We build wide-format printers and plotters, and need a DC servo motor with encoder to drive the print carriage through a belt.
The printer's frame, wiring and motor drive already exist, so the motor must suit them.

1. Supply: our two-wire, current-limited DC bridge, 30.3 V, 35 A peak. Our power leads end in 4.8 x 0.8 mm push-on receptacles, which take up to 60 N to fit or remove. The plus side must be obvious.
2. Output: 0.35 N·m continuous at 2900 r/min, 120 W available, 2.9 N·m peak for reversals.
3. Rotor inertia: 7e-5 kg·m² at most.
4. Feedback: 1000 lines per turn, two channels with complementary RS-422 outputs, from 5 V. The lead reaches at least 0.75 m, ends in bare cores and stands a 40 N pull.
5. Belt load: 75 N sideways, 20 mm from the mounting face, and 15 N along the shaft, without disturbing the feedback.
6. Mounting: pilot 25 h7, 3 mm high; four M4 threads on a 39 mm circle; plain shaft 8 h6, projecting 30 mm.
7. Room behind the mounting face: 185 mm deep. It is 60 mm in diameter for the first 110 mm. Beyond that it is 76 mm wide, and reaches 50 mm from the axis on the cable side, where only the lead may run on.
8. Mass: 1.7 kg at most, without cable.
9. Duty: rated torque all day in air up to 40 °C, bolted to a 250 x 250 x 6 mm aluminium plate, with paper dust about and no forced air.
10. Parts that wear in normal use must be replaceable with the motor in place. The sides of its rear end are accessible.
11. Volume 20,000 a year. Target price 30 USD ex works.

The designer's answer:

**What the drive and the carriage ask for**

The bridge has two wires and cannot commutate, so a brushless motor would need its own electronics. At 30 USD that rules it out, and I take a brushed motor. Brushes wear, so they must come out from outside.

At 2900 r/min (304 rad/s) and 30.3 V the torque constant can be about 0.084 N·m/A, which leaves nearly 5 V for resistance. The same constant times 35 A gives 2.9 N·m before the iron saturates.

The inertia limit sets the shape. I choose a core 34 mm across and 75 mm long. Core and copper weigh about 0.42 kg, so the inertia is 0.42 x 0.017²/2 = 6.1e-5 kg·m². The 60 mm room would take a core of about 40 mm. For equal torque, inertia grows with the square of the diameter: 6.1e-5 x (40/34)² = 8.4e-5, too much. The motor is therefore slim and long, with a 54 mm body.

**Magnets, iron and winding**

Neodymium would shorten the motor, but the length is available and the price is not. I use ferrite: two poles of 135 degrees, each of two 40 mm tiles. All four tiles are alike and are bonded in unmagnetised, so they pull nothing aside during assembly. One pulse magnetises the closed motor.

I count on 1.2 mWb per pole. Half of it returns each way through the steel tube, whose 4 mm wall is 94.5 mm long between its counterbores: 0.6 mWb/(4 x 94.5 mm²) = 1.6 T. A 3 mm wall would see 2.1 T and saturate. The tube's ends carry little flux, so they are bored out to save mass.

The armature has 11 slots, skewed by one slot pitch against cogging. About 4.1 teeth, 2.3 mm wide, face each pole: 1.2 mWb/(4.1 x 2.3 x 75 mm²) = 1.7 T. Eleven coils of 20 turns make 440 conductors in two paths, so the constant is 440 x 0.0012/2π = 0.084 N·m/A. The 54 m of 0.63 mm wire and the brushes come to 0.83 ohm. At rated torque the cold motor draws 0.35/0.084 + 0.4 = 4.6 A, and (30.3 - 3.8)/0.084 = 315 rad/s, or 3010 r/min.

The laminations are stamped, 150 to a motor in five packets that press onto a knurled shaft. Aramid liners and wedges keep the wire off the iron, and a moulded star covers each end of the core.

**Holding a long motor together**

The tube is only 2.75 mm thick at its ends, too thin for end screws. Two M4 x 140 tie bolts run through the gaps between the poles instead. They clear the spinning core by 1 mm and thread into the front plate. A sprung steel clip in each gap spreads the magnets against the tube, and the bolt passes under it.

Both end plates are A380 die castings. At 20,000 a year the dies pay, and only seats, faces, holes and threads are machined. Ribs and cored pockets keep the sections thin. A 2.5 mm dowel in each plate enters a notch in the tube. If friction failed, the front dowel would carry 2.9 N·m/25.4 mm = 114 N, or 23 MPa in shear.

**Shaft and bearings**

Two shielded 608 bearings stand 135.7 mm apart, the front one centred 6.3 mm behind the face. The 75 N belt load then puts 75 x 162/135.7 = 90 N on the front bearing and 15 N on the rear, small for a bearing of about 3.3 kN dynamic rating.

The weakest loaded section is the 7.6 mm circlip groove behind the front bearing. It sees 45 MPa in bending and 34 MPa in torsion at 2.9 N·m, together 73 MPa before the notch effect. Even tripled for the notch, that is 220 MPa, under the roughly 280 MPa that C45 steel bears in endless reversal. The belt bends the shaft by less than 0.06 mm between the bearings, against an air gap of 0.5 mm.

A wave washer presses the armature rearward with 25 N. That exceeds the 15 N axial load plus the armature's own 5.5 N. A harder pull moves the shaft 0.3 mm before a shim stops it.

**Brushes that come out sideways**

Each copper-graphite brush slides in a brass sleeve moulded into a phenolic holder at the side of the rear bell. The terminal is soldered to the brush's disc, so no clamped contact carries current. Its round end sits in the holder's recess, whose wall takes the 60 N from the receptacle. A slotted M10 x 0.75 cap holds it all down. Unscrew the cap and the brush, spring and terminal lift out together. The price is that spares must come with the terminal soldered on. A red plate under one holder marks plus, a black one minus.

**Feedback in 18.5 mm**

An encoder with its own bearings and coupling, some 40 mm long, would bring the depth to 187.5 mm and cost more. I put a glass code wheel on the shaft's rear stub and let a bought optical module straddle its rim. The wheel has 0.6 mm on each side in the module's slot, so the 0.3 mm float cannot make it touch. At 3400 r/min unloaded the signal is 57 kHz, and the module takes 100 kHz. The rear bearing and its wall stand between the brush dust and the glass; how well they keep it out is to be tested.

A moulded base carries the board, with a cable socket and, not in the model yet, the line driver. Stops on the base set the module on the wheel's track. The moulded cover goes on last, and a notch in its tail closes over a rubber bush on the cable.

**Building it**

The front plate lies face down in a nest. Washer, shim, armature, tube with magnets, and bell follow from above, and cast funnels lead the bolts into their threads. After magnetising come the brushes, encoder base, wheel, board, cable and cover. The encoder opens with two screws, without disturbing the bearings.

**Check against the brief**

- Supply and tabs: met in size and marking, with 4.8 x 0.8 mm tabs and a red plate at plus. The 60 N on the receptacle is to be tested, and so are the brushes at 35 A, since they are rated for 6 A continuous.
- 0.35 N·m at 2900 r/min: not shown yet. I calculate 3010 r/min cold, but that 4% margin rests on my estimate of the flux, so the torque constant must be measured before the turns are fixed. Hot, I estimate 5.1 A and a similar speed.
- 120 W: available, at 0.39 N·m x 310 rad/s = 121 W; I claim it only for short periods. Rated torque itself gives 110 W.
- 2.9 N·m peak: missed. The figure holds only without saturation; I estimate 2.4 N·m at 35 A. That current also brings the magnet tips to about 270 kA/m of their 320, so the drive must never exceed it. More turns would cost the rated speed, so before release magnets, tube and armature must be redesigned together for more flux and less resistance, within the limits on inertia and mass, unless the buyer accepts slower reversals. Braking takes about a fifth longer with a cold motor, and more with a hot one, whose ferrite is weaker. Speeding up again loses more: 35 A through 0.83 ohm takes 29 V of the 30.3 V, so the peak fades just above standstill, and a hot motor of 1.15 ohm starts with only 30.3/1.15 = 26 A. The model doesn't have this redesign yet: it still shows the magnets, tube and armature described above.
- Inertia: met, about 6.2e-5 kg·m² with shaft and commutator, against 7e-5. It is the price of slots large enough for the copper.
- Feedback: met for lines and speed; the cable is about 0.87 m, where 0.75 m is asked. The complementary RS-422 outputs from 5 V wait for the line driver, whose type and circuit must be fixed before release. The 40 N pull is to be tested.
- Belt load: along the shaft, only the washer's nominal force is shown to hold, 25 N against 20.5 N. The margin is thin, so the washers' scatter is to be tested, and a stronger washer chosen if the weakest falls short. Sideways, the bearings and shaft carry it, but 75 N tilts the rear stub by up to 0.001 rad. That shifts the code wheel, 17 mm behind the bearing, by almost 0.02 mm, a quarter of its 0.069 mm line pitch, so the effect on the feedback is to be tested.
- Mounting sizes: met in nominal size, with a pilot of 25 mm, 3 mm high, four M4 threads on 39 mm, and an 8 h6 shaft projecting 30 mm. The pilot's h7 must still go on its drawing.
- Room: met. Depth is 166 mm of 185, the body 54.2 mm of 60 over its labels, the width 68.6 mm of 76 over the caps, and the cable bush reaches 44.6 mm of 50 from the axis. Nothing widens within 125 mm of the face, and the narrow room ends at 110.
- Mass: met at about 1.5 kg of 1.7: tube 0.56, magnets 0.20, core 0.27, copper 0.15, shaft 0.08, the rest about 0.2. I had aimed at 1.34.
- Heat: to be tested. I estimate a 125 °C winding in 25 °C air; 40 °C air brings it close to its 155 °C limit. Without the plate, the motor must be derated.
- Dust: to be tested. There are no vents, but only bearing shields and close fits, and no seal but the cable's bush.
- Wearing parts: met for the brushes, which change in place. The commutator and bearings do not, and whether they last as long as the printer is to be tested. So is brush life, since the spring force falls from 1.7 to 0.7 N with wear.
- Price: not costed; parts and assembly must be priced against the 30 USD before release. Ferrite, die castings and the bearingless encoder serve it.

design.py (build123d, millimetres) builds the pieces and their assembly, and ends with product, the parts list, where each made piece names the folder of its shop programs. Its other words: bodies: what moves as one, the first standing still; joins: how the copies of a body hold; joints: a tree, each at 0 in the pose drawn; flexible: thin and springy; followers: pushed along until they touch; springs: their two ends; cables: drawn only; order: each copy with the way it comes from, and how far; show: about six seconds of the product at work; part_of: the larger machine; in_place: wound, tied or threaded where it sits; yearly: how many are made in a year; spec: the ratings, loads, sizes and flows of such a product; drives: what moves each axis; tools: tool points with their payload. Part 1 of 2:

FILE: design.py
"""Brushed DC servo motor, 30.3 V, 0.35 N m at 2900 r/min, with a differential encoder of 1000 lines."""
from math import asin, cos, degrees, radians, sin, sqrt, tan

from build123d import *

# ---------------------------------------------------------------- the outside
LENGTH = 196
BODY_D = 54
ENCODER_H = 18.5
BELL_H = 22.5
TUBE_L = 120.5
RIM_H = 4.5
BELL_Z = ENCODER_H  # back of the rear bell
TUBE_Z = BELL_Z + BELL_H
FACE_Z = TUBE_Z + TUBE_L + RIM_H  # mounting face
BRUSH_Z = BELL_Z + 15
LEAD_IN = 0.5
EDGE = 0.3

# ---------------------------------------------------------------- tube, magnets and tie bolts
STOCK_BORE, TUBE_BORE = 45, 46  # bored out from the front, down to a shoulder for the magnets; the wall of 4 returns their flux at 1.6 T at most
SEAT_D, SEAT_DEPTH = 48.5, 13  # the seats run on past the spigots, to lighten the ends, where little flux passes
SPIGOT_D, SPIGOT_H = SEAT_D - 0.04, 4.5
PIN_D, PIN_L = 2.5, 6  # solid dowels, ISO 2338 m6, that clock both end plates and the poles to the tube
PIN_HOLE_D = PIN_D - 0.01  # reamed for a press fit
PIN_OUT, PIN_UP, PIN_ANGLE = 26.5, 2, 30  # an end plate's dowel: its outer end, its distance from the tube's end, its place
PIN_BOSS_D, PIN_BOSS_AT = 5, 21
PIN_DEPTH = SPIGOT_D / 2 - PIN_OUT + PIN_L  # of its blind hole
NOTCH_W, NOTCH_DEPTH = PIN_D + 0.1, 3.6
AIR_GAP = 0.5
BOND = 0.03  # glue line
POLE_ARC, TILE_L, TILE_CHAMFER = 135, 40, 0.6  # two tiles a pole; their chamfers lead in the clips and the core
TILE_EDGE = 0.2  # a tile's outer edge is only broken, so that its end lands on the tube's shoulder
CLIP_T, CLIP_BEND_R, CLIP_LEG, CLIP_L, CLIP_BACK, CLIP_CORNER_R = 0.3, 1.2, 3.3, 40, TUBE_BORE / 2 - 0.2, 2
CLIP_SPLAY = 15  # each leg leans out toward a magnet's edge, so that only its tip presses and its bend stays clear
CLIP_PRELOAD = 0.5  # each tip stands so much wider than the magnets' edges
CLIP_PIN_ANGLE = 79  # the dowel in the tube's back wall, beside the tie bolt
FORK_W, FORK_DEPTH, FORK_LEAD = PIN_D + 0.2, 5, 0.7  # the clip's fork for that dowel
TIE_R, TIE_D, TIE_L, TIE_THREAD_L = 20, 4, 140, 20
TIE_ANGLES = (90, 270)
TIE_HEAD_D, LOCK_T = 7, 1.2

# ---------------------------------------------------------------- bearings: 608, 8 x 22 x 7
SHAFT_D = 8
JOURNAL_D = SHAFT_D + 0.005  # k5
BEARING_D, BEARING_W, INNER_RING_D = 22, 7, 12.5
POCKET_D = BEARING_D + 0.02  # G6 in both end plates: the outer rings slide in, and the front one floats
POCKET_FLOOR = 2  # from the outer face of either end plate
RELIEF_D = 17  # keeps the rear pocket's floor off the inner ring
# The wave washer holds the armature back on the rear pocket's floor with 25 N, more than the 15 N that the shaft may carry and the armature's own 5.5 N.
# A harder pull moves it by END_FLOAT, until the shim meets the front pocket's floor; the code wheel has 0.6 of room and its hub 1.
END_FLOAT = 0.3
WAVE_OD, WAVE_ID, WAVE_T, WAVE_H = 18.6, 15.3, 0.25, 1  # 1.9 high when free
WAVE_SEAT_D, WAVE_RELIEF_D = 19, 15  # its recess in the front pocket's floor
WAVE_SEAT = POCKET_FLOOR + END_FLOAT - WAVE_H  # from the mounting face
SHIM_D, SHIM_BORE, SHIM_T = 21, 15, 0.5  # DIN 988; its thickness is chosen by gauge, to give END_FLOAT within 0.05
CIRCLIP_T, GROOVE_D, GROOVE_W = 0.8, 7.6, 0.9  # DIN 471
REAR_BEARING_Z = BELL_Z + POCKET_FLOOR
SHIM_Z = FACE_Z - POCKET_FLOOR - END_FLOAT - SHIM_T
FRONT_BEARING_Z = SHIM_Z - BEARING_W
REAR_CIRCLIP_Z = REAR_BEARING_Z + BEARING_W
FRONT_CIRCLIP_Z = FRONT_BEARING_Z - CIRCLIP_T

# ---------------------------------------------------------------- end plates
PILOT_D, PILOT_H = 25, 3
SHAFT_HOLE_D = 10
MOUNT_PCD, MOUNT_D = 39, 4  # four M4 threads for the host machine
MOUNT_ANGLES = (45, 135, 225, 315)
MOUTH_D = 4.4  # countersink of the M4 threads
WEB_T, RIB_T, CAST_R = 2.5, 2, 0.8
RING_BORE = 44.6  # inside of both spigots
HUB_D, PLATE_HUB_H, BOSS_D = 26.4, 10.5, 7.5
FUNNEL_D, FUNNEL_BOSS_D = 6.4, 8.5  # cast funnels that lead the tie bolts into their threads
POCKET_DRAFT, BELL_INNER_DRAFT, RIM_DRAFT, BELL_DRAFT = 4, 2.3, 2.5, 1.5
BELL_BACK_D, BELL_EDGE_R = 49.2, 0.8
BELL_DECK = POCKET_FLOOR + BEARING_W  # top of the bell's hub and bosses
TIE_BOSS_D, TIE_HOLE_D, TIE_BORE_D, TIE_BORE_DEPTH = 11, 4.5, 7.5, 7
TIE_RIB_W = 8.5
TIE_MOUTH_D, TIE_MOUTH_ANGLE = 10.5, 60  # this countersink notches the bell's edge
TIE_WAY_R = 2.6  # cast relief for the bolts in the bell's wall

# ---------------------------------------------------------------- armature
SLOTS = 11
PITCH = 360 / SLOTS
CORE_D, SHEET_T = 34, 0.5
PACKETS, PACKET_SHEETS = 5, 30  # the die skews and interlocks the sheets, and stacks each packet to its height within 0.25; the interlocks are not drawn
SHEETS = PACKETS * PACKET_SHEETS
CORE_L = SHEETS * SHEET_T
CORE_Z = 62.5
MID_CORE_Z = CORE_Z + CORE_L / 2
SKEW = PITCH  # over the core's length
CORE_BORE = 8.5
CORE_SEAT_D = CORE_BORE + 0.08  # knurled, then ground to this size: the crests stand over the widest punched bore, and bed into the sheets
CORE_SEAT_L = CORE_L + 2.5  # the rest takes a longer stack, and centres the front insulator
TOOTH_W, SLOT_ROOT, SLOT_TOP, SLOT_MOUTH = 2.3, 8.6, 15.7, 1.8
ROOT_R, TOP_R = 1.2, 0.5
LINER_T, WEDGE_T, WEDGE_W, SLOT_PLAY = 0.2, 0.25, 5, 0.04
LINER_MOUTH = SLOT_MOUTH + 0.2  # between the liner's lips, which lie under the tooth tips
WEDGE_R = SLOT_TOP - SLOT_PLAY - LINER_T - BOND - WEDGE_T  # the wedge's inner face; it lies under both lips
COIL_SPAN = 5  # slots
COIL_ARC = COIL_SPAN * PITCH
# A coil is 20 turns of 0.63 wire, 0.68 over its enamel; the 40 wires of a slot, taken as squares, fill 71% of the 26.2 mm2 under liner and wedge.
COIL_D, WIRE_D = 3.5, 0.63  # the turns are drawn as one bundle
OUTER_LAYER, INNER_LAYER, LAYER_SPLIT = 13.5, 9.9, 12.7  # radii of a slot's two bundles, and of the line that halves its area
COIL_BOW = [(15, 13.4, 4.1), (31, 13.5, 6), (46, 13.5, 8), (62, 13.4, 10), (80, 11.8, 11.8), (99, 9.2, 11.1), (115, 8.6, 8.5), (131, 9.8, 6.3), (148, 9.7, 3.8)]  # angle, radius, height
COMM_D, COMM_L, BAR_T, BAR_GAP = 20, 14, 1.5, 0.5
COMM_Z = BRUSH_Z - 4  # the bars end 2 above the rear bearing and the bell's hub
COMM_FLANGE_D, COMM_FLANGE_T = 19, 0.8  # of resin: it covers the bars' ends toward the circlip, 3 of creepage away, and throws off the brush dust
COMM_BOSS_D, COMM_BOSS_H = 13, 1.5
COMM_SEAT_D = SHAFT_D + 0.03  # knurled, then ground to this size: 26 MPa round the phenolic hub's bore, which cracks at 45
COMM_SEAT_Z = COMM_Z
HOOK_W, HOOK_T, HOOK_L, HOOK_GAP = 1.6, 0.9, 3.5, 0.68
SHOULDER_D, SHOULDER_Z = 10, COMM_Z + COMM_L + COMM_BOSS_H  # the shaft's middle: the commutator stops on one end of it, the core on the other
SHOULDER_EDGE, CORE_LEAD = 0.2, 1  # lead-ins for the rear insulator and the core
STAR_D, STAR_T, COLLAR_WALL, COLLAR_PLAY = CORE_D - 0.4, 1.5, 1.3, 0.2  # end insulators
REAR_COLLAR_L, FRONT_COLLAR_L = CORE_Z - SHOULDER_Z - EDGE, 14  # the front one ends 3.9 short of its circlip
KEY_W, KEY_L, KEY_ANGLE = 2.5, 1.5, 180  # on the rear collar: it enters a notch in the commutator's boss and sets the bars to the slots
BAR_ANGLE = (COIL_ARC + SKEW - PITCH) / 2  # a coil's two bars pass the brush when its sides lie between the poles
SHAFT_Z = 4.5  # rear end of the shaft
STUB_D, STUB_L, STUB_FLAT = 5.98, 10, 2.5
END_CHAMFER, CENTRE_D, CENTRE_MOUTH, CENTRE_DEPTH = 0.6, 1.25, 2.8, 3

# ---------------------------------------------------------------- brush gear; heights are along the holder, from under its head
HEAD_X = 27.3
HEAD_D, HEAD_H, HOLDER_DRAFT = 13, 6, 0.6
BAND_D, BAND_FROM, BAND_TO = 13.4, 1, 2
SHANK_D, SHANK_L, SHANK_FLATS, SHANK_PLAY = 11, 13.8, 9.4, 0.1
CAP_D, CAP_PITCH, CAP_PROUD, CAP_THREAD_L = 10, 0.75, 1, 2.7  # M10 x 0.75
TAP_L = CAP_THREAD_L + 1.2  # a bottoming tap goes 2.3 pitches past the cap's first full crest
CAP_NOSE_D, CAP_SLOT_W, CAP_SLOT_DEPTH = 7.4, 1.2, 1.5
RECESS_D, RECESS_Z = CAP_D - CAP_PITCH, 0.9
SLEEVE_W, SLEEVE_H, SLEEVE_T, SLEEVE_R, SLEEVE_L = 8, 6, 0.5, 1.2, 16.4
BRUSH_L, BRUSH_EDGE, BRUSH_PLAY = 12, 0.6, 0.1
BRUSH_W, BRUSH_T = (size - 2 * SLEEVE_T - BRUSH_PLAY for size in (SLEEVE_W, SLEEVE_H))  # a 7 x 5 brush, less its play
DISC_D, DISC_T, SHUNT_D, RIVET_D, RIVET_H = 8.4, 0.5, 1.2, 2, 1
PIP_D, PIP_H = 2.6, 0.6  # the rivet's head on the disc, which centres the terminal
SPRING_D, SPRING_WIRE, SPRING_COILS = 4.4, 0.3, 7
BRUSH_X = sqrt((COMM_D / 2) ** 2 - (BRUSH_T / 2) ** 2) + BRUSH_L  # outer end of a new brush
SPRING_L = HEAD_X + RECESS_Z - BRUSH_X
TAB_W, TAB_T, TAB_L, TAB_HOLE_D, TAB_HOLE_AT = 4.8, 0.8, 14, 1.4, 3.4  # push-on tab DIN 46244, 4.8 x 0.8
TERMINAL_D, TERMINAL_FILLET = 8.9, 0.5  # its round end lies in the recess, whose wall takes the push and pull of the host's lead
TERMINAL_Z = RECESS_Z + DISC_T
CAP_Z = TERMINAL_Z + TAB_T
SLIT_PLAY = 0.2  # beside and under the tab
SLIT_W, SLIT_Z = TAB_W + 2 * SLIT_PLAY, TERMINAL_Z - SLIT_PLAY
SADDLE_W, SADDLE_UP, SADDLE_DOWN, SADDLE_T, NECK_D = 17, 7.1, 10, 1, 12.8

# ---------------------------------------------------------------- encoder; heights are above the floor
ENCODER_W, TAIL_L, TAIL_R = 34, 35, 2.5
COVER_WALL, COVER_DRAFT, COVER_EDGE_R, MOULD_R = 1.5, 1, 0.8, 0.4
BASE_T, REBATE_H = 3, 1.2
BASE_Z = BELL_Z - BASE_T
COVER_H = BASE_Z + REBATE_H
BASE_PILOT_H, BASE_PILOT_PLAY, BASE_HOLE_D = 1.5, 0.15, 8.6
BASE_SCREW_R, BASE_SCREW_D, BASE_SCREW_L, BASE_LOBE_D = 13.2, 2, 8, 5.5
BASE_SCREW_ANGLES = (0, 120, 240)
BASE_CORE_D, BASE_THREAD_L, BASE_DRILL_L = 1.6, 6, 7.2
TAPPING_D, TAPPING_L, PILOT_HOLE_D, POST_D = 2.2, 6.5, 1.85, 5
BOARD_POSTS = [(x, 12.5) for x in (-11.6, 11.6)]
COVER_POSTS = [(x, 21.5) for x in (-12.3, 12.3)]
POST_Z = 12.5
WELL_D, WELL_OUT, WELL_WALL, SCREW_HOLE_D = 4.6, 15.3, 1, 2.4
BOARD_T, BOARD_FRONT, BOARD_STEP, BOARD_BACK, BOARD_W, BOARD_NECK_W = 1.2, 8, 16.2, 31, 29.4, 16.4
BOARD_Z = POST_Z - BOARD_T
WHEEL_D, WHEEL_T, WHEEL_BORE, WHEEL_Z = 25.4, 0.55, 9, 7.2
WHEEL_HUB_D, WHEEL_HUB_BORE, WHEEL_SPIGOT_H = 13, 6, 1
WHEEL_HUB_H = SHAFT_Z + STUB_L - WHEEL_Z
SET_SCREW_D, SET_SCREW_L, SET_SCREW_Z = 3, 4, 11
MODULE_W, MODULE_L, MODULE_H, MODULE_GAP, MODULE_THROAT = 10.8, 8.6, 8.3, 1.8, 5.6
MODULE_PINS = [(2.54 * (k - 1.5), 15) for k in range(4)]  # ground, A, +5 V, B
WAYS, WAY_PITCH, SOCKET_Y = 7, 1.25, 19.5
SOCKET_PINS = [(WAY_PITCH * (k - (WAYS - 1) / 2), SOCKET_Y) for k in range(WAYS)]
SOCKET_W, SOCKET_H, SOCKET_BACK, SOCKET_MOUTH, SOCKET_WALL = 10.5, 3.5, 1, 4.5, 0.5
PLUG_FROM, PLUG_TO = 1.5, 5.5
MODULE_LEG_D, MODULE_HOLE_D, SOCKET_LEG_D, SOCKET_HOLE_D, LEG_L = 0.5, 0.7, 0.3, 0.5, 2.2
CABLE_D, CORE_WIRE_D = 5.5, 1
CABLE_Z = BOARD_Z - SOCKET_H / 2
RELIEF_NECK_D, RELIEF_FLANGE, RELIEF_LIP, RELIEF_L, RELIEF_TIP_D = 8.5, 1.8, 1.6, 8, 7.2
RELIEF_SQUEEZE = 0.3  # of the bush's neck in the cover's notch, a side
RELIEF_LEAN = 5  # of the notch's sides, along which the mould's halves shut; it also leads the bush in

# ---------------------------------------------------------------- labels: width round the tube, height, top edge
LABEL_T = 0.1
WARNING_LABEL = (26, 15, 161)
RATING_LABEL = (50, 25, 112)

UP = (Align.CENTER, Align.CENTER, Align.MIN)
DOWN = (Align.CENTER, Align.CENTER, Align.MAX)


def slope(angle):
    return tan(radians(angle))


def polar(radius, angle, *z):
    return (radius * cos(radians(angle)), radius * sin(radians(angle)), *z)


def profile(*points):
    """A half section of (radius, z) points, to be revolved about Z; a third number rounds that corner."""
    with BuildSketch(Plane.XZ) as half:
        Polygon(*[p[:2] for p in points], align=None)
        for p in points:
            if len(p) == 3:
                fillet(half.vertices().sort_by_distance((p[0], p[1], 0))[0], p[2])
    return half.sketch


def bell_radius(z):
    """The bell's drafted outside, z above its back."""
    return BELL_BACK_D / 2 + z * slope(BELL_DRAFT)


def cored(outline, depth):
    """The pockets that drafted cores with rounded ends leave, from each face of the outline to that depth along z."""
    cores = []
    for face in outline.faces():
        with BuildPart(mode=Mode.PRIVATE) as core:
            extrude(face, amount=depth, dir=(0, 0, 1))
            draft(core.faces().filter_by(Plane.XY, reverse=True), Plane(face.center(), z_dir=(0, 0, depth)), POCKET_DRAFT)
            fillet(core.faces().sort_by(Axis.Z)[-1 if depth > 0 else 0].edges(), CAST_R)
        cores.append(core.part)
    return cores


# ================================================================ stator
MAGNET_Z = MID_CORE_Z - TILE_L
CLIP_Z = MID_CORE_Z - CLIP_L / 2
CLIP_PIN_Z = CLIP_Z + FORK_DEPTH - PIN_D / 2
TUBE_TURN = PIN_ANGLE - 90  # its notches lie on its own +y


def radial(radius, angle, z):
    """A plane at that place whose z points to the axis."""
    return Plane(polar(radius, angle, z), x_dir=(0, 0, 1), z_dir=polar(-1, angle, 0))


def dowel_hole(at, depth):
    """A reamed hole, with the drill's point; the dowel's own chamfer leads it in."""
    r = PIN_HOLE_D / 2
    with BuildPart(mode=Mode.PRIVATE) as hole:
        revolve(profile((0, -LEAD_IN), (r, -LEAD_IN), (r, depth), (0, depth + r / slope(59))), Axis.Z)
    return at * hole.part


def make_tube():
    """Housing and flux return. Origin: centre of its rear end."""
    out, stock, bore, seat = BODY_D / 2, STOCK_BORE / 2, TUBE_BORE / 2, SEAT_D / 2
    end = [(seat, SEAT_DEPTH), (seat, EDGE), (seat + EDGE, 0), (out - EDGE, 0), (out, EDGE)]
    shoulder = MAGNET_Z - TUBE_Z
    with BuildPart() as tube:
        revolve(profile((bore, shoulder), (stock, shoulder), (stock, SEAT_DEPTH + seat - stock), *end,
                        *[(r, TUBE_L - z) for r, z in reversed(end)], (bore, TUBE_L - SEAT_DEPTH - seat + bore)), Axis.Z)
        with BuildSketch(Plane.XZ):  # notches for the end plates' dowels, with a lead-in
            with Locations((0, 0), (0, TUBE_L)):
                SlotOverall(2 * NOTCH_DEPTH, NOTCH_W, rotation=90)
                RegularPolygon(NOTCH_W / 2 + LEAD_IN, 4)
        extrude(amount=-BODY_D, mode=Mode.SUBTRACT)
        add(dowel_hole(radial(out, CLIP_PIN_ANGLE - TUBE_TURN, CLIP_PIN_Z - TUBE_Z), PIN_L), mode=Mode.SUBTRACT)
    return tube.part


def plate_pockets():
    """The eight pockets between the front plate's hub, bosses and ribs."""
    with BuildSketch(Plane.XY.offset(-RIM_H - SPIGOT_H)) as pockets:
        Circle(RING_BORE / 2)
        Circle(HUB_D / 2, mode=Mode.SUBTRACT)
        with Locations([polar(MOUNT_PCD / 2, a) for a in MOUNT_ANGLES]):
            Circle(BOSS_D / 2, mode=Mode.SUBTRACT)
        with Locations([polar(TIE_R, a) for a in TIE_ANGLES]):
            Circle(FUNNEL_BOSS_D / 2, mode=Mode.SUBTRACT)
        with BuildLine(mode=Mode.PRIVATE) as boss:  # the dowel's boss runs into the nearest thread's
            CenterArc((0, 0), PIN_BOSS_AT, PIN_ANGLE, MOUNT_ANGLES[0] - PIN_ANGLE)
        SlotArc(boss.edge(), PIN_BOSS_D, mode=Mode.SUBTRACT)
        with PolarLocations(0, 4, angular_range=180):
            Rectangle(BODY_D, RIB_T, mode=Mode.SUBTRACT)
        fillet(pockets.vertices(), 1.3)
    return cored(pockets.sketch, RIM_H + SPIGOT_H - WEB_T)


def plate_funnels():
    """Where the tie bolts enter."""
    with BuildPart(mode=Mode.PRIVATE) as funnels:
        with Locations([polar(TIE_R, a, -RIM_H - SPIGOT_H) for a in TIE_ANGLES]):
            Cone(FUNNEL_D / 2, FUNNEL_D / 4, FUNNEL_D / 4, align=UP)
    return funnels.solids()


def make_front_plate():
    """Ribbed die casting with a turned face and pilot. Origin: centre of the mounting face."""
    rim, spigot, pocket, pilot, hole = BODY_D / 2, SPIGOT_D / 2, POCKET_D / 2, PILOT_D / 2, SHAFT_HOLE_D / 2
    back = -RIM_H - SPIGOT_H
    face_r = rim - RIM_H * slope(RIM_DRAFT)
    with BuildPart() as plate:
        revolve(profile(
            (hole, PILOT_H), (pilot - EDGE, PILOT_H), (pilot, PILOT_H - EDGE), (pilot, 0), (face_r - EDGE, 0), (face_r + EDGE * slope(RIM_DRAFT), -EDGE), (rim, -RIM_H),
            (spigot, -RIM_H), (spigot, back + LEAD_IN), (spigot - LEAD_IN, back), (HUB_D / 2, back),
            (HUB_D / 2 - EDGE, -PLATE_HUB_H), (pocket + LEAD_IN, -PLATE_HUB_H), (pocket, LEAD_IN - PLATE_HUB_H),
            (pocket, -POCKET_FLOOR), (WAVE_SEAT_D / 2 + EDGE, -POCKET_FLOOR), (WAVE_SEAT_D / 2, EDGE - POCKET_FLOOR), (WAVE_SEAT_D / 2, -WAVE_SEAT),
            (WAVE_RELIEF_D / 2, -WAVE_SEAT), (WAVE_RELIEF_D / 2 - WAVE_SEAT - PILOT_H + WEB_T, PILOT_H - WEB_T), (hole, PILOT_H - WEB_T)), Axis.Z)
        add([*plate_pockets(), *plate_funnels()], mode=Mode.SUBTRACT)
        add(dowel_hole(radial(spigot, PIN_ANGLE, -RIM_H - PIN_UP), PIN_DEPTH), mode=Mode.SUBTRACT)
        with Locations([polar(MOUNT_PCD / 2, a) for a in MOUNT_ANGLES]):
            CounterSinkHole(MOUNT_D / 2, MOUTH_D / 2, depth=PLATE_HUB_H, counter_sink_angle=90)
        with Locations([polar(TIE_R, a) for a in TIE_ANGLES]):
            CounterSinkHole(TIE_D / 2, MOUTH_D / 2, depth=PLATE_HUB_H, counter_sink_angle=90)
    return plate.part


def bell_bore(z):
    """The bell's drafted inside, z above its back."""
    return RING_BORE / 2 - (BELL_H + SPIGOT_H - z) * slope(BELL_INNER_DRAFT)


BELL_RISE = BELL_H + SPIGOT_H - BELL_DECK
PIN_FOOT_R = PIN_BOSS_D / 2 + BELL_RISE * slope(BELL_INNER_DRAFT)


def bell_pin_boss():
    """A rib up the bell's wall, which holds its dowel."""
    with BuildPart(mode=Mode.PRIVATE) as boss:
        with Locations(polar(PIN_BOSS_AT, PIN_ANGLE, BELL_DECK)):
            Cone(PIN_FOOT_R, PIN_BOSS_D / 2, BELL_RISE, align=UP)
    return boss.part


def bell_pockets():
    """The four pockets between the bell's hub, bosses and ribs, and the ways of both tie bolts up its wall."""
    with BuildPart(mode=Mode.PRIVATE) as ways:
        with Locations([polar(TIE_R + TIE_HOLE_D / 2 + 0.05 - TIE_WAY_R, a, BELL_DECK) for a in TIE_ANGLES]):
            Cone(TIE_WAY_R, TIE_WAY_R + BELL_RISE * slope(BELL_INNER_DRAFT), BELL_RISE, align=UP)
    with BuildSketch(Plane.XY.offset(BELL_DECK)) as pockets:
        Circle(bell_bore(BELL_DECK) - CAST_R)
        Circle(HUB_D / 2, mode=Mode.SUBTRACT)
        with Locations([polar(TIE_R, a) for a in TIE_ANGLES]):
            Circle(TIE_BOSS_D / 2, mode=Mode.SUBTRACT)
        with Locations([polar(BASE_SCREW_R, a) for a in BASE_SCREW_ANGLES]):
            Circle(BASE_LOBE_D / 2, mode=Mode.SUBTRACT)
        with Locations(polar(PIN_BOSS_AT, PIN_ANGLE)):
            Circle(PIN_FOOT_R + 0.1, mode=Mode.SUBTRACT)
        Rectangle(BODY_D, RIB_T, mode=Mode.SUBTRACT)
        Rectangle(TIE_RIB_W, BODY_D, mode=Mode.SUBTRACT)
        fillet(pockets.vertices(), 1.3)
    return [*cored(pockets.sketch, WEB_T - BELL_DECK), *ways.solids()]


def make_rear_bell():
    """Die-cast cup for the rear bearing, both brush holders and the encoder. Origin: centre of its back."""
    spigot, pocket, top = SPIGOT_D / 2, POCKET_D / 2, BELL_H + SPIGOT_H
    with BuildPart() as bell:
        revolve(profile(
            (RELIEF_D / 2 + EDGE, 0), (bell_radius(0), 0, BELL_EDGE_R), (bell_radius(BELL_H), BELL_H), (spigot, BELL_H), (spigot, top - LEAD_IN),
            (spigot - LEAD_IN, top), (bell_bore(top), top), (bell_bore(BELL_DECK), BELL_DECK, CAST_R - 0.1), (pocket + LEAD_IN, BELL_DECK), (pocket, BELL_DECK - LEAD_IN),
            (pocket, POCKET_FLOOR), (RELIEF_D / 2, POCKET_FLOOR), (RELIEF_D / 2, EDGE)), Axis.Z)
        add(bell_pin_boss())
        add(bell_pockets(), mode=Mode.SUBTRACT)
        with Locations([polar(TIE_R, a) for a in TIE_ANGLES]):
            Cylinder(TIE_HOLE_D / 2, BELL_DECK, align=UP, mode=Mode.SUBTRACT)
            Cylinder(TIE_BORE_D / 2, TIE_BORE_DEPTH, align=UP, mode=Mode.SUBTRACT)
            Cone(TIE_MOUTH_D / 2, TIE_HOLE_D / 2, (TIE_MOUTH_D - TIE_HOLE_D) / 2 / slope(TIE_MOUTH_ANGLE / 2), align=UP, mode=Mode.SUBTRACT)
        with Locations([polar(BASE_SCREW_R, a) for a in BASE_SCREW_ANGLES]):
            Cylinder(BASE_SCREW_D / 2, BASE_THREAD_L, align=UP, mode=Mode.SUBTRACT)
            Cylinder(BASE_CORE_D / 2, BASE_DRILL_L, align=UP, mode=Mode.SUBTRACT)
        with Locations((0, 0, BRUSH_Z - BELL_Z)):
            Cylinder(SHANK_D / 2, BODY_D, rotation=(0, 90, 0), mode=Mode.SUBTRACT)
        add(dowel_hole(radial(spigot, PIN_ANGLE, BELL_H + PIN_UP), PIN_DEPTH), mode=Mode.SUBTRACT)
    return bell.part


def make_magnet():
    """Ferrite arc tile, oriented radially. All four are alike until the closed motor is magnetised."""
    inner, outer = CORE_D / 2 + AIR_GAP, TUBE_BORE / 2 - BOND
    with BuildPart() as tile:
        with BuildSketch():
            Circle(outer)
            Circle(inner, mode=Mode.SUBTRACT)
            Polygon((0, 0), polar(BODY_D, -POLE_ARC / 2), (BODY_D, 0), polar(BODY_D, POLE_ARC / 2), align=None, mode=Mode.INTERSECT)
        extrude(amount=TILE_L)
        chamfer(tile.faces().filter_by(Plane.XY).edges().filter_by(lambda edge: (edge @ 0.5).X < outer - TILE_EDGE), TILE_CHAMFER)
        revolve(profile((0, 0), (outer - TILE_EDGE, 0), (outer + TILE_EDGE, 2 * TILE_EDGE), (outer + TILE_EDGE, TILE_L - 2 * TILE_EDGE), (outer - TILE_EDGE, TILE_L), (0, TILE_L)), Axis.Z, mode=Mode.INTERSECT)
    return tile.part


CLIP_OUTER_R = CLIP_BEND_R + CLIP_T
CLIP_MID_R = CLIP_BACK - CLIP_OUTER_R  # from the axis to the centres of its three bends
CLIP_REACH = CLIP_OUTER_R * cos(radians(CLIP_SPLAY)) + CLIP_LEG * sin(radians(CLIP_SPLAY))  # from the centre of a leg's bend to its tip, square to the magnet's edge
CLIP_ROOF = (90 - POLE_ARC / 2 - degrees(asin((CLIP_REACH - CLIP_PRELOAD) / CLIP_MID_R))) / 2  # each half of the back falls away from the ridge at this angle
CLIP_ANGLE = 180 - POLE_ARC / 2 - CLIP_ROOF - CLIP_SPLAY  # of a leg's bend
CLIP_FLAT = 2 * CLIP_MID_R * sin(radians(CLIP_ROOF))  # between the ridge's bend and a leg's
FORK_X = CLIP_FLAT / 2 + (CLIP_MID_R * cos(radians(CLIP_ROOF)) + CLIP_OUTER_R - CLIP_T / 2) / slope(CLIP_PIN_ANGLE + CLIP_ROOF)  # along that flat
CLIP_FACE = Plane(Vector(0, CLIP_MID_R) + Vector(polar(CLIP_OUTER_R, 90 - CLIP_ROOF)), x_dir=polar(1, -CLIP_ROOF, 0), z_dir=polar(-1, 90 - CLIP_ROOF, 0))  # its outside, from the ridge's bend on


def make_magnet_clip():
    """Spring channel that spreads the poles against the tube; a tie bolt passes under its ridge. At the back its fork stops on the tube's dowel, and so clocks both poles."""
    ridge = Vector(0, CLIP_MID_R + CLIP_OUTER_R / cos(radians(CLIP_ROOF)))
    corner = CLIP_FACE.origin + CLIP_FACE.x_dir * (CLIP_FLAT + CLIP_OUTER_R * slope(CLIP_ANGLE / 2))
    tip = corner - Vector(polar(CLIP_OUTER_R * slope(CLIP_ANGLE / 2) + CLIP_LEG, POLE_ARC / 2 + CLIP_SPLAY))
    with BuildPart() as clip:
        with BuildSketch():
            with BuildLine():
                FilletPolyline((-tip.X, tip.Y), (-corner.X, corner.Y), ridge, corner, tip, radius=CLIP_OUTER_R)
                offset(amount=CLIP_T, side=Side.RIGHT)
            make_face()
        extrude(amount=CLIP_L)
        tips = clip.faces().filter_by(Plane.XY).edges().filter_by(lambda edge: abs(edge.length - CLIP_T) < 0.01)
        fillet(tips, CLIP_CORNER_R)
        with BuildSketch(CLIP_FACE):
            with Locations((FORK_X, 0)):
                SlotOverall(2 * FORK_DEPTH, FORK_W, rotation=90)
                RegularPolygon(FORK_W / 2 + FORK_LEAD, 4)
        extrude(amount=2 * CLIP_T, both=True, mode=Mode.SUBTRACT)
    return clip.part


def label(width, height):
    """Self-adhesive film, wrapped on the front of the tube. Origin: on the tube's axis, level with its top edge."""
    with BuildPart() as film:
        Cylinder(BODY_D / 2 + LABEL_T, height, align=DOWN)
        Cylinder(BODY_D / 2, height, align=DOWN, mode=Mode.SUBTRACT)
        with BuildSketch(Plane.XZ):
            with Locations((0, -height / 2)):
                RectangleRounded(BODY_D * sin(width / BODY_D), height, 0.8)
        extrude(amount=BODY_D, mode=Mode.INTERSECT)
    return film.part


def make_warning_label():
    return label(*WARNING_LABEL[:2])


def make_rating_label():
    return label(*RATING_LABEL[:2])


# ================================================================ armature
def shaft_centre(end, way):
    """A centre hole, from its mouth to its point, in the end at that z."""
    r = CENTRE_D / 2
    return [(CENTRE_MOUTH / 2, end), (r, end + way * (CENTRE_MOUTH / 2 - r) / slope(30)), (r, end + way * CENTRE_DEPTH), (0, end + way * (CENTRE_DEPTH + r / slope(59)))]


def make_shaft():
    """Ground between centres: 8 h6 at the output, k5 at the bearings, and over the knurls of both seats. Origin: centre of its rear end."""
    r, stub, seat, middle, tip = SHAFT_D / 2, STUB_D / 2, CORE_SEAT_D / 2, SHOULDER_D / 2, LENGTH - SHAFT_Z
    journal, knurl = JOURNAL_D / 2, COMM_SEAT_D / 2
    comm, stop, core, output = COMM_SEAT_Z - SHAFT_Z, SHOULDER_Z - SHAFT_Z, CORE_Z - SHAFT_Z, SHIM_Z - SHAFT_Z
    with BuildPart() as shaft:
        revolve(profile(
            *reversed(shaft_centre(0, 1)), (stub - EDGE, 0), (stub, EDGE), (stub, STUB_L), (r - EDGE, STUB_L), (journal, STUB_L + EDGE),
            (journal, comm - LEAD_IN), (knurl, comm), (knurl, stop), (middle - SHOULDER_EDGE, stop), (middle, stop + SHOULDER_EDGE), (middle, core),
            (seat, core), (seat, core + CORE_SEAT_L), (journal, core + CORE_SEAT_L + CORE_LEAD), (journal, output), (r, output + LEAD_IN),
            (r, tip - END_CHAMFER), (r - END_CHAMFER, tip), *shaft_centre(tip, -1)), Axis.Z)
        for z in SHAFT_GROOVES:
            revolve(profile((GROOVE_D / 2, z), (seat, z), (seat, z + GROOVE_W), (GROOVE_D / 2, z + GROOVE_W)), Axis.Z, mode=Mode.SUBTRACT)
        with Locations((STUB_FLAT, 0, 0)):  # flat for the hub's set screw
            Box(STUB_D, STUB_D, STUB_FLAT_L, align=(Align.MIN, Align.CENTER, Align.MIN), mode=Mode.SUBTRACT)
    return shaft.part


SHAFT_GROOVES = (REAR_CIRCLIP_Z + CIRCLIP_T - GROOVE_W - SHAFT_Z, FRONT_CIRCLIP_Z - SHAFT_Z)
STUB_FLAT_L = SET_SCREW_Z + SET_SCREW_D - SHAFT_Z - LEAD_IN


def slot_half_width(x, inset=0):
    """Between teeth of even width, x from the axis."""
    return x * slope(PITCH / 2) - (TOOTH_W / 2 + inset) / cos(radians(PITCH / 2))


def slot(inset=0, mouth=False):
    """One slot, on +x, less an inset all round."""
    root, top = SLOT_ROOT + inset, SLOT_TOP - inset
    with BuildSketch() as outline:
        Polygon(*[(x, side * slot_half_width(x, inset)) for x, side in ((root, -1), (top, -1), (top, 1), (root, 1))], align=None)
        fillet(outline.vertices().group_by(Axis.X)[0], ROOT_R - inset)
        fillet(outline.vertices().group_by(Axis.X)[-1], TOP_R - inset)
        if mouth:
            with Locations((CORE_D / 2, 0)):
                Rectangle(CORE_D / 4, SLOT_MOUTH)
    return outline.sketch


def make_lamination():
    opening = slot(mouth=True)
    with BuildPart() as sheet:
        with BuildSketch():
            Circle(CORE_D / 2)
            Circle(CORE_BORE / 2, mode=Mode.SUBTRACT)
            with PolarLocations(0, SLOTS):
                add(opening, mode=Mode.SUBTRACT)
        extrude(amount=SHEET_T)
    return sheet.part


def insulator(seat_d, length):
    """Star that covers the teeth, with a collar that keeps the coil heads off the shaft; the slot liners clock it to the core. Origin: on the core's end."""
    opening, bore = slot(SLOT_PLAY, mouth=True), (seat_d + COLLAR_PLAY) / 2
    out, draft = bore + COLLAR_WALL, length * slope(0.5)
    with BuildPart(mode=Mode.PRIVATE) as star:
        with BuildSketch():
            Circle(STAR_D / 2)
            with PolarLocations(0, SLOTS):
                add(opening, mode=Mode.SUBTRACT)
        extrude(amount=STAR_T)
        revolve(profile((0, 0), (out + 0.8, 0), (out + 0.8, STAR_T), (out, STAR_T + 0.8), (out - draft, length), (0, length)), Axis.Z)
        revolve(profile((0, 0), (bore + LEAD_IN, 0), (bore, LEAD_IN), (bore, 2 * STAR_T), (bore + draft, length), (0, length)), Axis.Z, mode=Mode.SUBTRACT)
    return star.part


def make_end_insulator():
    """The rear one, with the commutator's key."""
    star = insulator(SHOULDER_D, REAR_COLLAR_L + KEY_L)
    with BuildPart() as keyed:
        add(star)
        with BuildSketch(Plane.XY.offset(REAR_COLLAR_L)):
            Circle(STAR_D / 2)
            Rectangle(STAR_D, KEY_W, rotation=-KEY_ANGLE, align=(Align.MIN, Align.CENTER), mode=Mode.SUBTRACT)
        extrude(amount=KEY_L, mode=Mode.SUBTRACT)
        chamfer(keyed.faces().sort_by(Axis.Z)[-1].edges().filter_by(GeomType.LINE), EDGE)
    return keyed.part


def make_front_insulator():
    return insulator(CORE_SEAT_D, FRONT_COLLAR_L)


def skewed(section):
    """The section, carried along a skewed slot."""
    return Solid.extrude_linear_with_rotation(section.face(), (0, 0, 0), (0, 0, CORE_L), SKEW)


def make_slot_liner():
    """It lines the slot up to its mouth, and runs on through both stars, so that no wire lies on the core."""
    outer, inner = slot(SLOT_PLAY), slot(SLOT_PLAY + LINER_T)
    with BuildSketch() as section:
        add(outer)
        add(inner, mode=Mode.SUBTRACT)
        with Locations((CORE_D / 2, 0)):
            Rectangle(CORE_D / 4, LINER_MOUTH, mode=Mode.SUBTRACT)
    with BuildPart() as liner:
        add(skewed(section.sketch))
        extrude(liner.faces().filter_by(Plane.XY), amount=STAR_T)
    return liner.part


def make_slot_wedge():
    with BuildSketch() as section:
        with Locations((WEDGE_R + WEDGE_T / 2, 0)):
            Rectangle(WEDGE_T, WEDGE_W)
    with BuildPart() as wedge:
        add(skewed(section.sketch))
    return wedge.part


COIL_EXIT = STAR_T + 0.1  # the sides run straight on through stars and liners


def coil_heads():
    """The paths of a lap coil's two heads, from the top of one slot to the bottom of the fifth slot on."""
    head = [(0, OUTER_LAYER, 0), *COIL_BOW, (COIL_ARC, INNER_LAYER, 0)]
    paths = []
    for end, way in ((0, -1), (1, 1)):
        bow = [polar(r, SKEW * end + a, CORE_L * end + way * (COIL_EXIT + h)) for a, r, h in head]
        turn = Edge.make_spline(bow, [(0, 0, way), (0, 0, -way)], scale=False)
        paths.append(Wire([turn.trim(k / 4, (k + 1) / 4) for k in range(4)]))
    return paths


def coil_side(low, high, angle):
    """One layer of a lined slot, between two radii."""
    room = slot(SLOT_PLAY + LINER_T + BOND)
    with BuildSketch() as layer:
        add(room, rotation=angle)
        with Locations(polar((low + high) / 2, angle)):
            Rectangle(high - low - BOND, CORE_D, rotation=angle, mode=Mode.INTERSECT)
    with BuildPart(mode=Mode.PRIVATE) as side:
        add(skewed(layer.sketch))
        extrude(side.faces().filter_by(Plane.XY), amount=COIL_EXIT)
    return side.part


def coil_leads():
    """Start and finish of a coil, from its rear head to the hooks of two neighbouring bars."""
    hook_r, hook_z = (COMM_D + HOOK_GAP) / 2, COMM_Z + COMM_L - HOOK_T - HOOK_GAP / 2 - CORE_Z
    crown = -COIL_EXIT - max(h for _, _, h in COIL_BOW)
    start = [(12.2, -5, crown), (12.2, 1, crown - 2.8), (11.2, 11, hook_z + 1.7), (hook_r, 9, hook_z + 0.2), (hook_r, 5, hook_z), (hook_r, 0.5, hook_z)]
    finish = [(10, 10, crown), (10.2, 14, crown - 2.8), (10.6, 20, hook_z + 1.7), (hook_r, 23.7, hook_z + 0.2), (hook_r, 27.7, hook_z), (hook_r, PITCH - 0.5, hook_z)]
    return [Edge.make_spline([polar(r, BAR_ANGLE + a, z) for r, a, z in lead]) for lead in (start, finish)]


def make_coil():
    """Origin: on the axis, at the core's rear end."""
    paths = [(head, COIL_D) for head in coil_heads()] + [(lead, WIRE_D) for lead in coil_leads()]
    sides = [coil_side(LAYER_SPLIT, WEDGE_R, 0), coil_side(SLOT_ROOT, LAYER_SPLIT, COIL_ARC)]
    with BuildPart() as coil:
        for path, d in paths:
            with BuildSketch(Plane(path @ 0, z_dir=path % 0)):
                Circle(d / 2)
            sweep(path=path)
        add(sides)
    return coil.part


def bar_section():
    """One commutator bar with its dovetail anchor, on +x."""
    r = COMM_D / 2
    with BuildSketch() as bar:
        Circle(r)
        Circle(r - BAR_T, mode=Mode.SUBTRACT)
        apex = BAR_GAP / 2 / sin(radians(PITCH / 2))
        Polygon((apex, 0), (COMM_D, -(COMM_D - apex) * slope(PITCH / 2)), (COMM_D, (COMM_D - apex) * slope(PITCH / 2)), align=None, mode=Mode.INTERSECT)
        Polygon((r - 1, 0.4), (r - 2 * BAR_T, 1), (r - 2 * BAR_T, -1), (r - 1, -0.4), align=None)
    return bar.sketch


def make_commutator_bars():
    section, r = bar_section(), COMM_D / 2
    out = r + HOOK_GAP + HOOK_T
    hook = profile((r - 1, COMM_L - HOOK_T), (r + HOOK_GAP, COMM_L - HOOK_T, 0.3), (r + HOOK_GAP, COMM_L - HOOK_L), (out, COMM_L - HOOK_L), (out, COMM_L, 1.1), (r - 1, COMM_L))
    with BuildPart(mode=Mode.PRIVATE) as bar:
        extrude(section, amount=COMM_L)
        extrude(hook, amount=HOOK_W / 2, both=True)
    with BuildPart() as bars:
        with PolarLocations(0, SLOTS):
            add(bar.part)
    return bars.part


def make_commutator_hub():
    section = bar_section()
    with BuildPart() as hub:
        with BuildSketch():
            Circle(COMM_D / 2 - 0.8)  # undercut between the bars
            with PolarLocations(0, SLOTS):
                add(section, mode=Mode.SUBTRACT)
        extrude(amount=COMM_L)
        Cylinder(COMM_FLANGE_D / 2, COMM_FLANGE_T, align=DOWN)
        with BuildSketch(Plane.XY.offset(COMM_L)):  # boss, notched for the rear insulator's key
            Circle(COMM_BOSS_D / 2)
            Rectangle(COMM_D, KEY_W + 0.1, rotation=KEY_ANGLE - BAR_ANGLE, align=(Align.MIN, Align.CENTER), mode=Mode.SUBTRACT)
        extrude(amount=COMM_BOSS_H)
        bore, top = SHAFT_D / 2, COMM_L + COMM_BOSS_H
        revolve(profile((0, -COMM_FLANGE_T), (bore, -COMM_FLANGE_T), (bore, top - EDGE), (bore + EDGE, top), (0, top)), Axis.Z, mode=Mode.SUBTRACT)
    return hub.part


def make_inner_ring():
    with BuildPart() as ring:
        Cylinder(INNER_RING_D / 2, BEARING_W, align=UP)
        Cylinder(SHAFT_D / 2, BEARING_W, align=UP, mode=Mode.SUBTRACT)
        chamfer(ring.edges().filter_by(GeomType.CIRCLE).group_by(SortBy.RADIUS)[0], 0.2)
    return ring.part


def make_outer_ring():
    """With its balls and both shields."""
    out, shield, bore = BEARING_D / 2, BEARING_D / 2 - 1.6, INNER_RING_D / 2 + 0.03
    low = [(bore, EDGE), (shield, EDGE), (shield, 0), (out - 0.2, 0), (out, 0.2)]
    with BuildPart() as ring:
        revolve(profile(*low, *[(r, BEARING_W - z) for r, z in reversed(low)]), Axis.Z)
    return ring.part


def make_wave_washer():
    wave = (WAVE_H - WAVE_T) / 2
    rims = [Edge.make_spline([polar(d / 2, a, wave + wave * cos(radians(3 * a))) for a in range(0, 360, 10)], periodic=True) for d in (WAVE_ID, WAVE_OD)]
    with BuildPart() as washer:
        extrude(Face.make_surface_from_curves(*rims), amount=WAVE_T, dir=(0, 0, 1))
    return washer.part


def make_circlip():
    inner, lug, back, eye, wide, gap = GROOVE_D / 2, 3.2, 1.5, 1.2, 2.4, 1.8
    across = (gap + wide) / 2
    with BuildPart() as ring:
        with BuildSketch() as flat:
            with Locations((0, 0.2 * back)):
                Circle(inner + 0.8 * back)
            with Locations((-across, -0.6 * inner), (across, -0.6 * inner)):
                Rectangle(wide, inner + lug, align=(Align.CENTER, Align.MAX))
            Circle(inner + lug, mode=Mode.INTERSECT)
            Circle(inner, mode=Mode.SUBTRACT)
            Rectangle(gap, inner + 2 * lug, align=(Align.CENTER, Align.MAX), mode=Mode.SUBTRACT)
            fillet(flat.vertices(), 0.15 * back)
            down = sqrt((inner + lug - eye) ** 2 - across**2)
            with Locations((-across, -down), (across, -down)):
                Circle(eye / 2, mode=Mode.SUBTRACT)
        extrude(amount=CIRCLIP_T)
    return ring.part


def make_shim():
    with BuildPart() as shim:
        Cylinder(SHIM_D / 2, SHIM_T, align=UP)
        Cylinder(SHIM_BORE / 2, SHIM_T, align=UP, mode=Mode.SUBTRACT)
    return shim.part


# ================================================================ brush gear: z points away from the commutator, x along the shaft
def holder_blank():
    """The holder as moulded, before its thread is tapped."""
    head, band, shank = HEAD_D / 2, BAND_D / 2, (SHANK_D - SHANK_PLAY) / 2
    nose, floor = shank - SHANK_L * slope(HOLDER_DRAFT), RECESS_D / 2 - (HEAD_H - RECESS_Z) * slope(HOLDER_DRAFT)
    with BuildPart() as holder:
        revolve(profile(
            (0, -SHANK_L), (nose - EDGE, -SHANK_L), (nose, EDGE - SHANK_L), (shank, 0), (head - BAND_FROM * slope(HOLDER_DRAFT), 0), (head, BAND_FROM), (band, BAND_FROM + 0.2),
            (band, BAND_TO - 0.2), (head, BAND_TO), (head - (HEAD_H - BAND_TO) * slope(HOLDER_DRAFT), HEAD_H, 0.4), (RECESS_D / 2, HEAD_H), (floor, RECESS_Z), (0, RECESS_Z)), Axis.Z)
        for side in (-1, 1):  # flats that clock it in the polarity plate
            with BuildSketch(Plane.YZ):
                Polygon((side * SHANK_FLATS / 2, 0), (side * (SHANK_FLATS / 2 - SHANK_L * slope(HOLDER_DRAFT)), -SHANK_L), (side * HEAD_D, -SHANK_L), (side * HEAD_D, 0), align=None)
            extrude(amount=HEAD_D, both=True, mode=Mode.SUBTRACT)
        with BuildSketch(Plane.XY.offset(RECESS_Z)):
            RectangleRounded(SLEEVE_W, SLEEVE_H, SLEEVE_R)
        extrude(amount=-SLEEVE_L, mode=Mode.SUBTRACT)
        with BuildSketch(Plane.XZ):  # open slot down which the terminal's tab drops with its brush
            top = SLIT_W / 2 + (HEAD_H - SLIT_Z) * slope(HOLDER_DRAFT)
            Polygon((-SLIT_W / 2, SLIT_Z), (SLIT_W / 2, SLIT_Z), (top, HEAD_H), (-top, HEAD_H), align=None)
        extrude(amount=-HEAD_D, mode=Mode.SUBTRACT)
    return holder.part


def make_brush_holder():
    blank = holder_blank()
    with BuildPart() as holder:
        add(blank)
        with Locations((0, 0, HEAD_H)):
            Cylinder(CAP_D / 2, TAP_L, align=DOWN, mode=Mode.SUBTRACT)
    return holder.part


def make_guide_sleeve():
    """Drawn brass tube. Origin: centre of its outer end."""
    with BuildPart() as sleeve:
        with BuildSketch():
            RectangleRounded(SLEEVE_W, SLEEVE_H, SLEEVE_R)
            RectangleRounded(SLEEVE_W - 2 * SLEEVE_T, SLEEVE_H - 2 * SLEEVE_T, SLEEVE_R - SLEEVE_T, mode=Mode.SUBTRACT)
        extrude(amount=-SLEEVE_L)
    return sleeve.part


def make_brush():
    """Bedded to the commutator. Origin: centre of its outer end."""
    with BuildPart() as brush:
        Box(BRUSH_W, BRUSH_T, BRUSH_L, align=DOWN)
        chamfer(brush.edges().filter_by(Axis.Z), BRUSH_EDGE)
        with Locations((0, 0, -BRUSH_X)):
            Cylinder(COMM_D / 2, 2 * BRUSH_W, rotation=(0, 90, 0), mode=Mode.SUBTRACT)
    return brush.part


def make_brush_spring():
    """As fitted; 17 long when free, it presses a new brush with 1.7 N and a worn one with 0.7 N."""
    rise = SPRING_L - SPRING_WIRE - 0.02
    with BuildPart() as spring:
        with BuildLine():
            coil = Helix(rise / SPRING_COILS, rise, (SPRING_D - SPRING_WIRE) / 2, center=(0, 0, (SPRING_L - rise) / 2))
        with BuildSketch(Plane(origin=coil @ 0, z_dir=coil % 0)):
            Circle(SPRING_WIRE / 2)
        sweep(is_frenet=True)
    return spring.part


def make_brush_shunt():
    """Copper rope from brush to disc; its slack is not drawn."""
    with BuildPart() as shunt:
        Cylinder(SHUNT_D / 2, SPRING_L - RIVET_H, align=UP)
    return shunt.part


def make_brush_disc():
    with BuildPart() as disc:
        Cylinder(DISC_D / 2, DISC_T, align=UP)
        Cylinder(RIVET_D / 2, RIVET_H, align=DOWN)
        Cylinder(PIP_D / 2, DISC_T + PIP_H, align=UP)
    return disc.part


TAB_TIP = [(TAB_W / 2, TAB_L - 0.9, 0.5), (TAB_W / 2 - 0.9, TAB_L, 0.5)]  # corners and their radii


def make_terminal():
    """Soldered face to face on its brush's disc, so that no clamped contact carries the current. Origin: the hole for the disc's rivet."""
    corners = TAB_TIP + [(-x, y, r) for x, y, r in reversed(TAB_TIP)]
    with BuildPart() as terminal:
        with BuildSketch() as flat:
            Polygon((TAB_W / 2, 0), *[c[:2] for c in corners], (-TAB_W / 2, 0), align=None)
            for x, y, r in corners:
                fillet(flat.vertices().sort_by_distance((x, y, 0))[0], r)
            Circle(TERMINAL_D / 2)
            fillet(flat.vertices().filter_by_position(Axis.Y, 1, TERMINAL_D / 2), TERMINAL_FILLET)
            Circle(PIP_D / 2 + 0.1, mode=Mode.SUBTRACT)
            with Locations((0, TAB_L - TAB_HOLE_AT)):
                Circle(TAB_HOLE_D / 2, mode=Mode.SUBTRACT)
        extrude(amount=TAB_T)
    return terminal.part


CAP_H = HEAD_H + CAP_PROUD - CAP_Z
CAP_NOSE_H = HEAD_H - CAP_THREAD_L - CAP_Z

def make_brush_cap():
    """Origin: centre of the face that holds the terminal down against the brush's spring."""
    r = CAP_D / 2
    with BuildPart() as cap:
        revolve(profile(
            (0, 0), (CAP_NOSE_D / 2, 0), (CAP_NOSE_D / 2 + LEAD_IN, CAP_NOSE_H), (r - LEAD_IN, CAP_NOSE_H),
            (r, CAP_NOSE_H + LEAD_IN), (r, CAP_H - EDGE), (r - EDGE, CAP_H), (0, CAP_H)), Axis.Z)
        with BuildSketch(Plane.XY.offset(CAP_H)):  # screwdriver slot
            Rectangle(CAP_SLOT_W, CAP_NOSE_D)
        extrude(amount=-CAP_SLOT_DEPTH, taper=2, mode=Mode.SUBTRACT)
    return cap.part


def saddle_cone(offset):
    """The bell's outside, grown by the offset, about the polarity plate's origin."""
    at = BRUSH_Z - BELL_Z
    return profile((0, -at), (bell_radius(0) + offset, -at), (bell_radius(2 * at) + offset, at), (0, at))


def make_polarity_plate():
    """Insulating saddle under a holder's head: red for plus, black for minus. Origin: on the motor's axis, level with the brushes."""
    outer, inner = saddle_cone(SADDLE_T), saddle_cone(0.01)
    with BuildPart() as plate:
        revolve(outer, Axis.Z)
        with BuildSketch(Plane.YZ):
            with Locations((0, (SADDLE_UP - SADDLE_DOWN) / 2)):
                RectangleRounded(SADDLE_W, SADDLE_UP + SADDLE_DOWN, 0.6)
        extrude(amount=HEAD_X, mode=Mode.INTERSECT)
        with BuildSketch(Plane.YZ):
            Circle(NECK_D / 2)
        extrude(amount=HEAD_X)
        revolve(inner, Axis.Z, mode=Mode.SUBTRACT)
        with BuildSketch(Plane.YZ):
            Circle((SHANK_D + SHANK_PLAY) / 2)
            Rectangle(SHANK_FLATS + 2 * SHANK_PLAY, HEAD_D, mode=Mode.INTERSECT)
        extrude(amount=HEAD_X, mode=Mode.SUBTRACT)
    return plate.part


# ================================================================ encoder
def encoder_outline(inset, z):
    """Round in front, with a straight tail toward +y."""
    half = ENCODER_W / 2 - inset
    with BuildSketch(Plane.XY.offset(z)) as outline:
        Rectangle(2 * half, TAIL_L - inset, align=(Align.CENTER, Align.MIN))
        fillet(outline.vertices().group_by(Axis.Y)[-1], TAIL_R - inset)
        Circle(half)
    return outline.sketch


def relief_section(width, top, y, lean=0):
    """The cable's way through the tail: round below the cable, with straight sides above it that lean out, up to that height."""
    x, z = width / 2 * cos(radians(lean)), CABLE_Z - width / 2 * sin(radians(lean))
    half = x + (top - z) * slope(lean)
    with BuildSketch(Plane.XZ.offset(-y)) as section:
        with BuildLine():
            Polyline((x, z), (half, top), (-half, top), (-x, z))
            ThreePointArc((-x, z), (0, CABLE_Z - width / 2), (x, z))
        make_face()
    return section.sketch


def make_encoder_base():
    """Origin: centre of the face that lies on the bell."""
    post_h, pilot = BASE_Z - POST_Z, (RELIEF_D - BASE_PILOT_PLAY) / 2
    rim, step = encoder_outline(0, 0), encoder_outline(COVER_WALL + 0.1, REBATE_H - BASE_T)
    with BuildPart() as base:
        extrude(rim, amount=REBATE_H - BASE_T)
        extrude(step, amount=-REBATE_H, taper=3)
        revolve(profile((pilot, 0), (pilot, BASE_PILOT_H - EDGE), (pilot - EDGE, BASE_PILOT_H), (pilot - 1.2, BASE_PILOT_H), (pilot - 1.4, 0)), Axis.Z)
        with BuildSketch(Plane.XY.offset(-BASE_T)):
            with Locations(BOARD_POSTS + COVER_POSTS):
                Circle(POST_D / 2)
        extrude(amount=-post_h, taper=1)
        with BuildSketch(Plane.XY.offset(-BASE_T)):  # stops for the board's edge, which set the module on the wheel's track
            with Locations([(x, BOARD_FRONT - 0.75) for x, _ in BOARD_POSTS]):
                Rectangle(3, 1.5)
        extrude(amount=-post_h - BOARD_T, taper=0.5)
        deck = base.faces().filter_by(Plane.XY).filter_by_position(Axis.Z, -BASE_T - 0.01, 0.01 - BASE_T)[0]
        fillet(deck.inner_wires().edges(), MOULD_R)
        Cylinder(BASE_HOLE_D / 2, BASE_T, align=DOWN, mode=Mode.SUBTRACT)
        with Locations([polar(BASE_SCREW_R, a) for a in BASE_SCREW_ANGLES]):
            Cylinder(SCREW_HOLE_D / 2, BASE_T, align=DOWN, mode=Mode.SUBTRACT)
        with Locations(BOARD_POSTS + COVER_POSTS):
            Cylinder(PILOT_HOLE_D / 2, BASE_T + post_h, align=DOWN, mode=Mode.SUBTRACT)
    return base.part


WELL_DEPTH = POST_Z - COVER_WALL


def well_outline(grow, z):
    """The wells of the cover's two screws, cored out to its side walls."""
    r = WELL_D / 2 + grow
    with BuildSketch(Plane.XY.offset(z)) as wells:
        x, y = COVER_POSTS[-1]
        with Locations((x, y)):
            Rectangle(WELL_OUT + grow - x, 2 * r, align=(Align.MIN, Align.CENTER))
            fillet(wells.vertices().group_by(Axis.X)[-1], 0.8)
            Circle(r)
        mirror(about=Plane.YZ)
    return wells.sketch


def cover_outside():
    rim = encoder_outline(0, COVER_H)
    with BuildPart(mode=Mode.PRIVATE) as outside:
        extrude(rim, amount=-COVER_H, taper=COVER_DRAFT)
        fillet(outside.faces().sort_by(Axis.Z)[0].edges(), COVER_EDGE_R)
    return outside.part


def cover_room():
    """The cover's inside, less the wells."""
    rim, wells = encoder_outline(COVER_WALL, COVER_H), well_outline(WELL_WALL, POST_Z)
    with BuildPart(mode=Mode.PRIVATE) as room:
        extrude(rim, amount=COVER_WALL - COVER_H, taper=COVER_DRAFT)
        extrude(wells, amount=POST_Z, dir=(0, 0, -1), taper=-COVER_DRAFT, mode=Mode.SUBTRACT)
        fillet(room.faces().sort_by(Axis.Z)[0].edges(), MOULD_R)
    return room.part


def make_encoder_cover():
    """Origin: on the motor's axis, in its back."""
    outside, room, wells = cover_outside(), cover_room(), well_outline(0, WELL_DEPTH)
    notch = relief_section(RELIEF_NECK_D, COVER_H, TAIL_L, RELIEF_LEAN)
    with BuildPart() as cover:
        add(outside)
        add(room, mode=Mode.SUBTRACT)
        extrude(notch, amount=2 * COVER_WALL, mode=Mode.SUBTRACT)
        extrude(wells, amount=WELL_DEPTH, dir=(0, 0, -1), taper=-COVER_DRAFT, mode=Mode.SUBTRACT)
        with Locations(COVER_POSTS):
            Cylinder(SCREW_HOLE_D / 2, POST_Z, align=UP, mode=Mode.SUBTRACT)
    return cover.part


RELIEF_IN = TAIL_L - COVER_WALL - 0.25 - RELIEF_LIP  # its inner end
RELIEF_OUT = TAIL_L + RELIEF_LIP + RELIEF_L


def make_strain_relief():
    """Rubber bush, bonded to the cable's jacket and drawn free; the cover's notch squeezes its wall by a sixth. Origin: as the cover's."""
    wide, free = RELIEF_NECK_D + 2 * RELIEF_FLANGE, RELIEF_NECK_D + 2 * RELIEF_SQUEEZE
    inner, outer = relief_section(wide, BASE_Z, RELIEF_IN), relief_section(wide, COVER_H, TAIL_L)
    neck, tongue = relief_section(free, BASE_Z, RELIEF_IN, RELIEF_LEAN), relief_section(free, COVER_H, TAIL_L - COVER_WALL, RELIEF_LEAN)
    with BuildPart() as bush:
        extrude(inner, amount=-RELIEF_LIP)
        extrude(neck, amount=RELIEF_IN - TAIL_L)
        extrude(tongue, amount=-COVER_WALL)
        extrude(outer, amount=-RELIEF_LIP)
        with Locations((0, TAIL_L + RELIEF_LIP, CABLE_Z)):
            Cone(RELIEF_NECK_D / 2 + 0.3, RELIEF_TIP_D / 2, RELIEF_L, rotation=(-90, 0, 0), align=UP)
        with Locations((0, RELIEF_IN, CABLE_Z)):
            Cylinder(CABLE_D / 2, RELIEF_OUT - RELIEF_IN, rotation=(-90, 0, 0), align=UP, mode=Mode.SUBTRACT)
    return bush.part


def make_wheel_hub():
    """It stops on the stub's shoulder, which sets the optical gap. Origin: centre of the wheel's seat."""
    bore, out, spigot = WHEEL_HUB_BORE / 2, WHEEL_HUB_D / 2, WHEEL_BORE / 2 - 0.015
    with BuildPart() as hub:
        revolve(profile(
            (bore, -WHEEL_SPIGOT_H), (spigot - EDGE, -WHEEL_SPIGOT_H), (spigot, EDGE - WHEEL_SPIGOT_H), (spigot, 0), (out, 0),
            (out, WHEEL_HUB_H - EDGE), (out - EDGE, WHEEL_HUB_H), (bore + EDGE, WHEEL_HUB_H), (bore, WHEEL_HUB_H - EDGE)), Axis.Z)
        with Locations((0, 0, SET_SCREW_Z - WHEEL_Z)):
            Cylinder(SET_SCREW_D / 2, out, rotation=(0, 90, 0), align=UP, mode=Mode.SUBTRACT)
    return hub.part


def make_code_wheel():
    """Glass, with 1000 chrome lines at radius 11; they are not drawn."""
    with BuildPart() as wheel:
        Cylinder(WHEEL_D / 2, WHEEL_T, align=DOWN)
        Cylinder(WHEEL_BORE / 2, WHEEL_T, align=DOWN, mode=Mode.SUBTRACT)
    return wheel.part
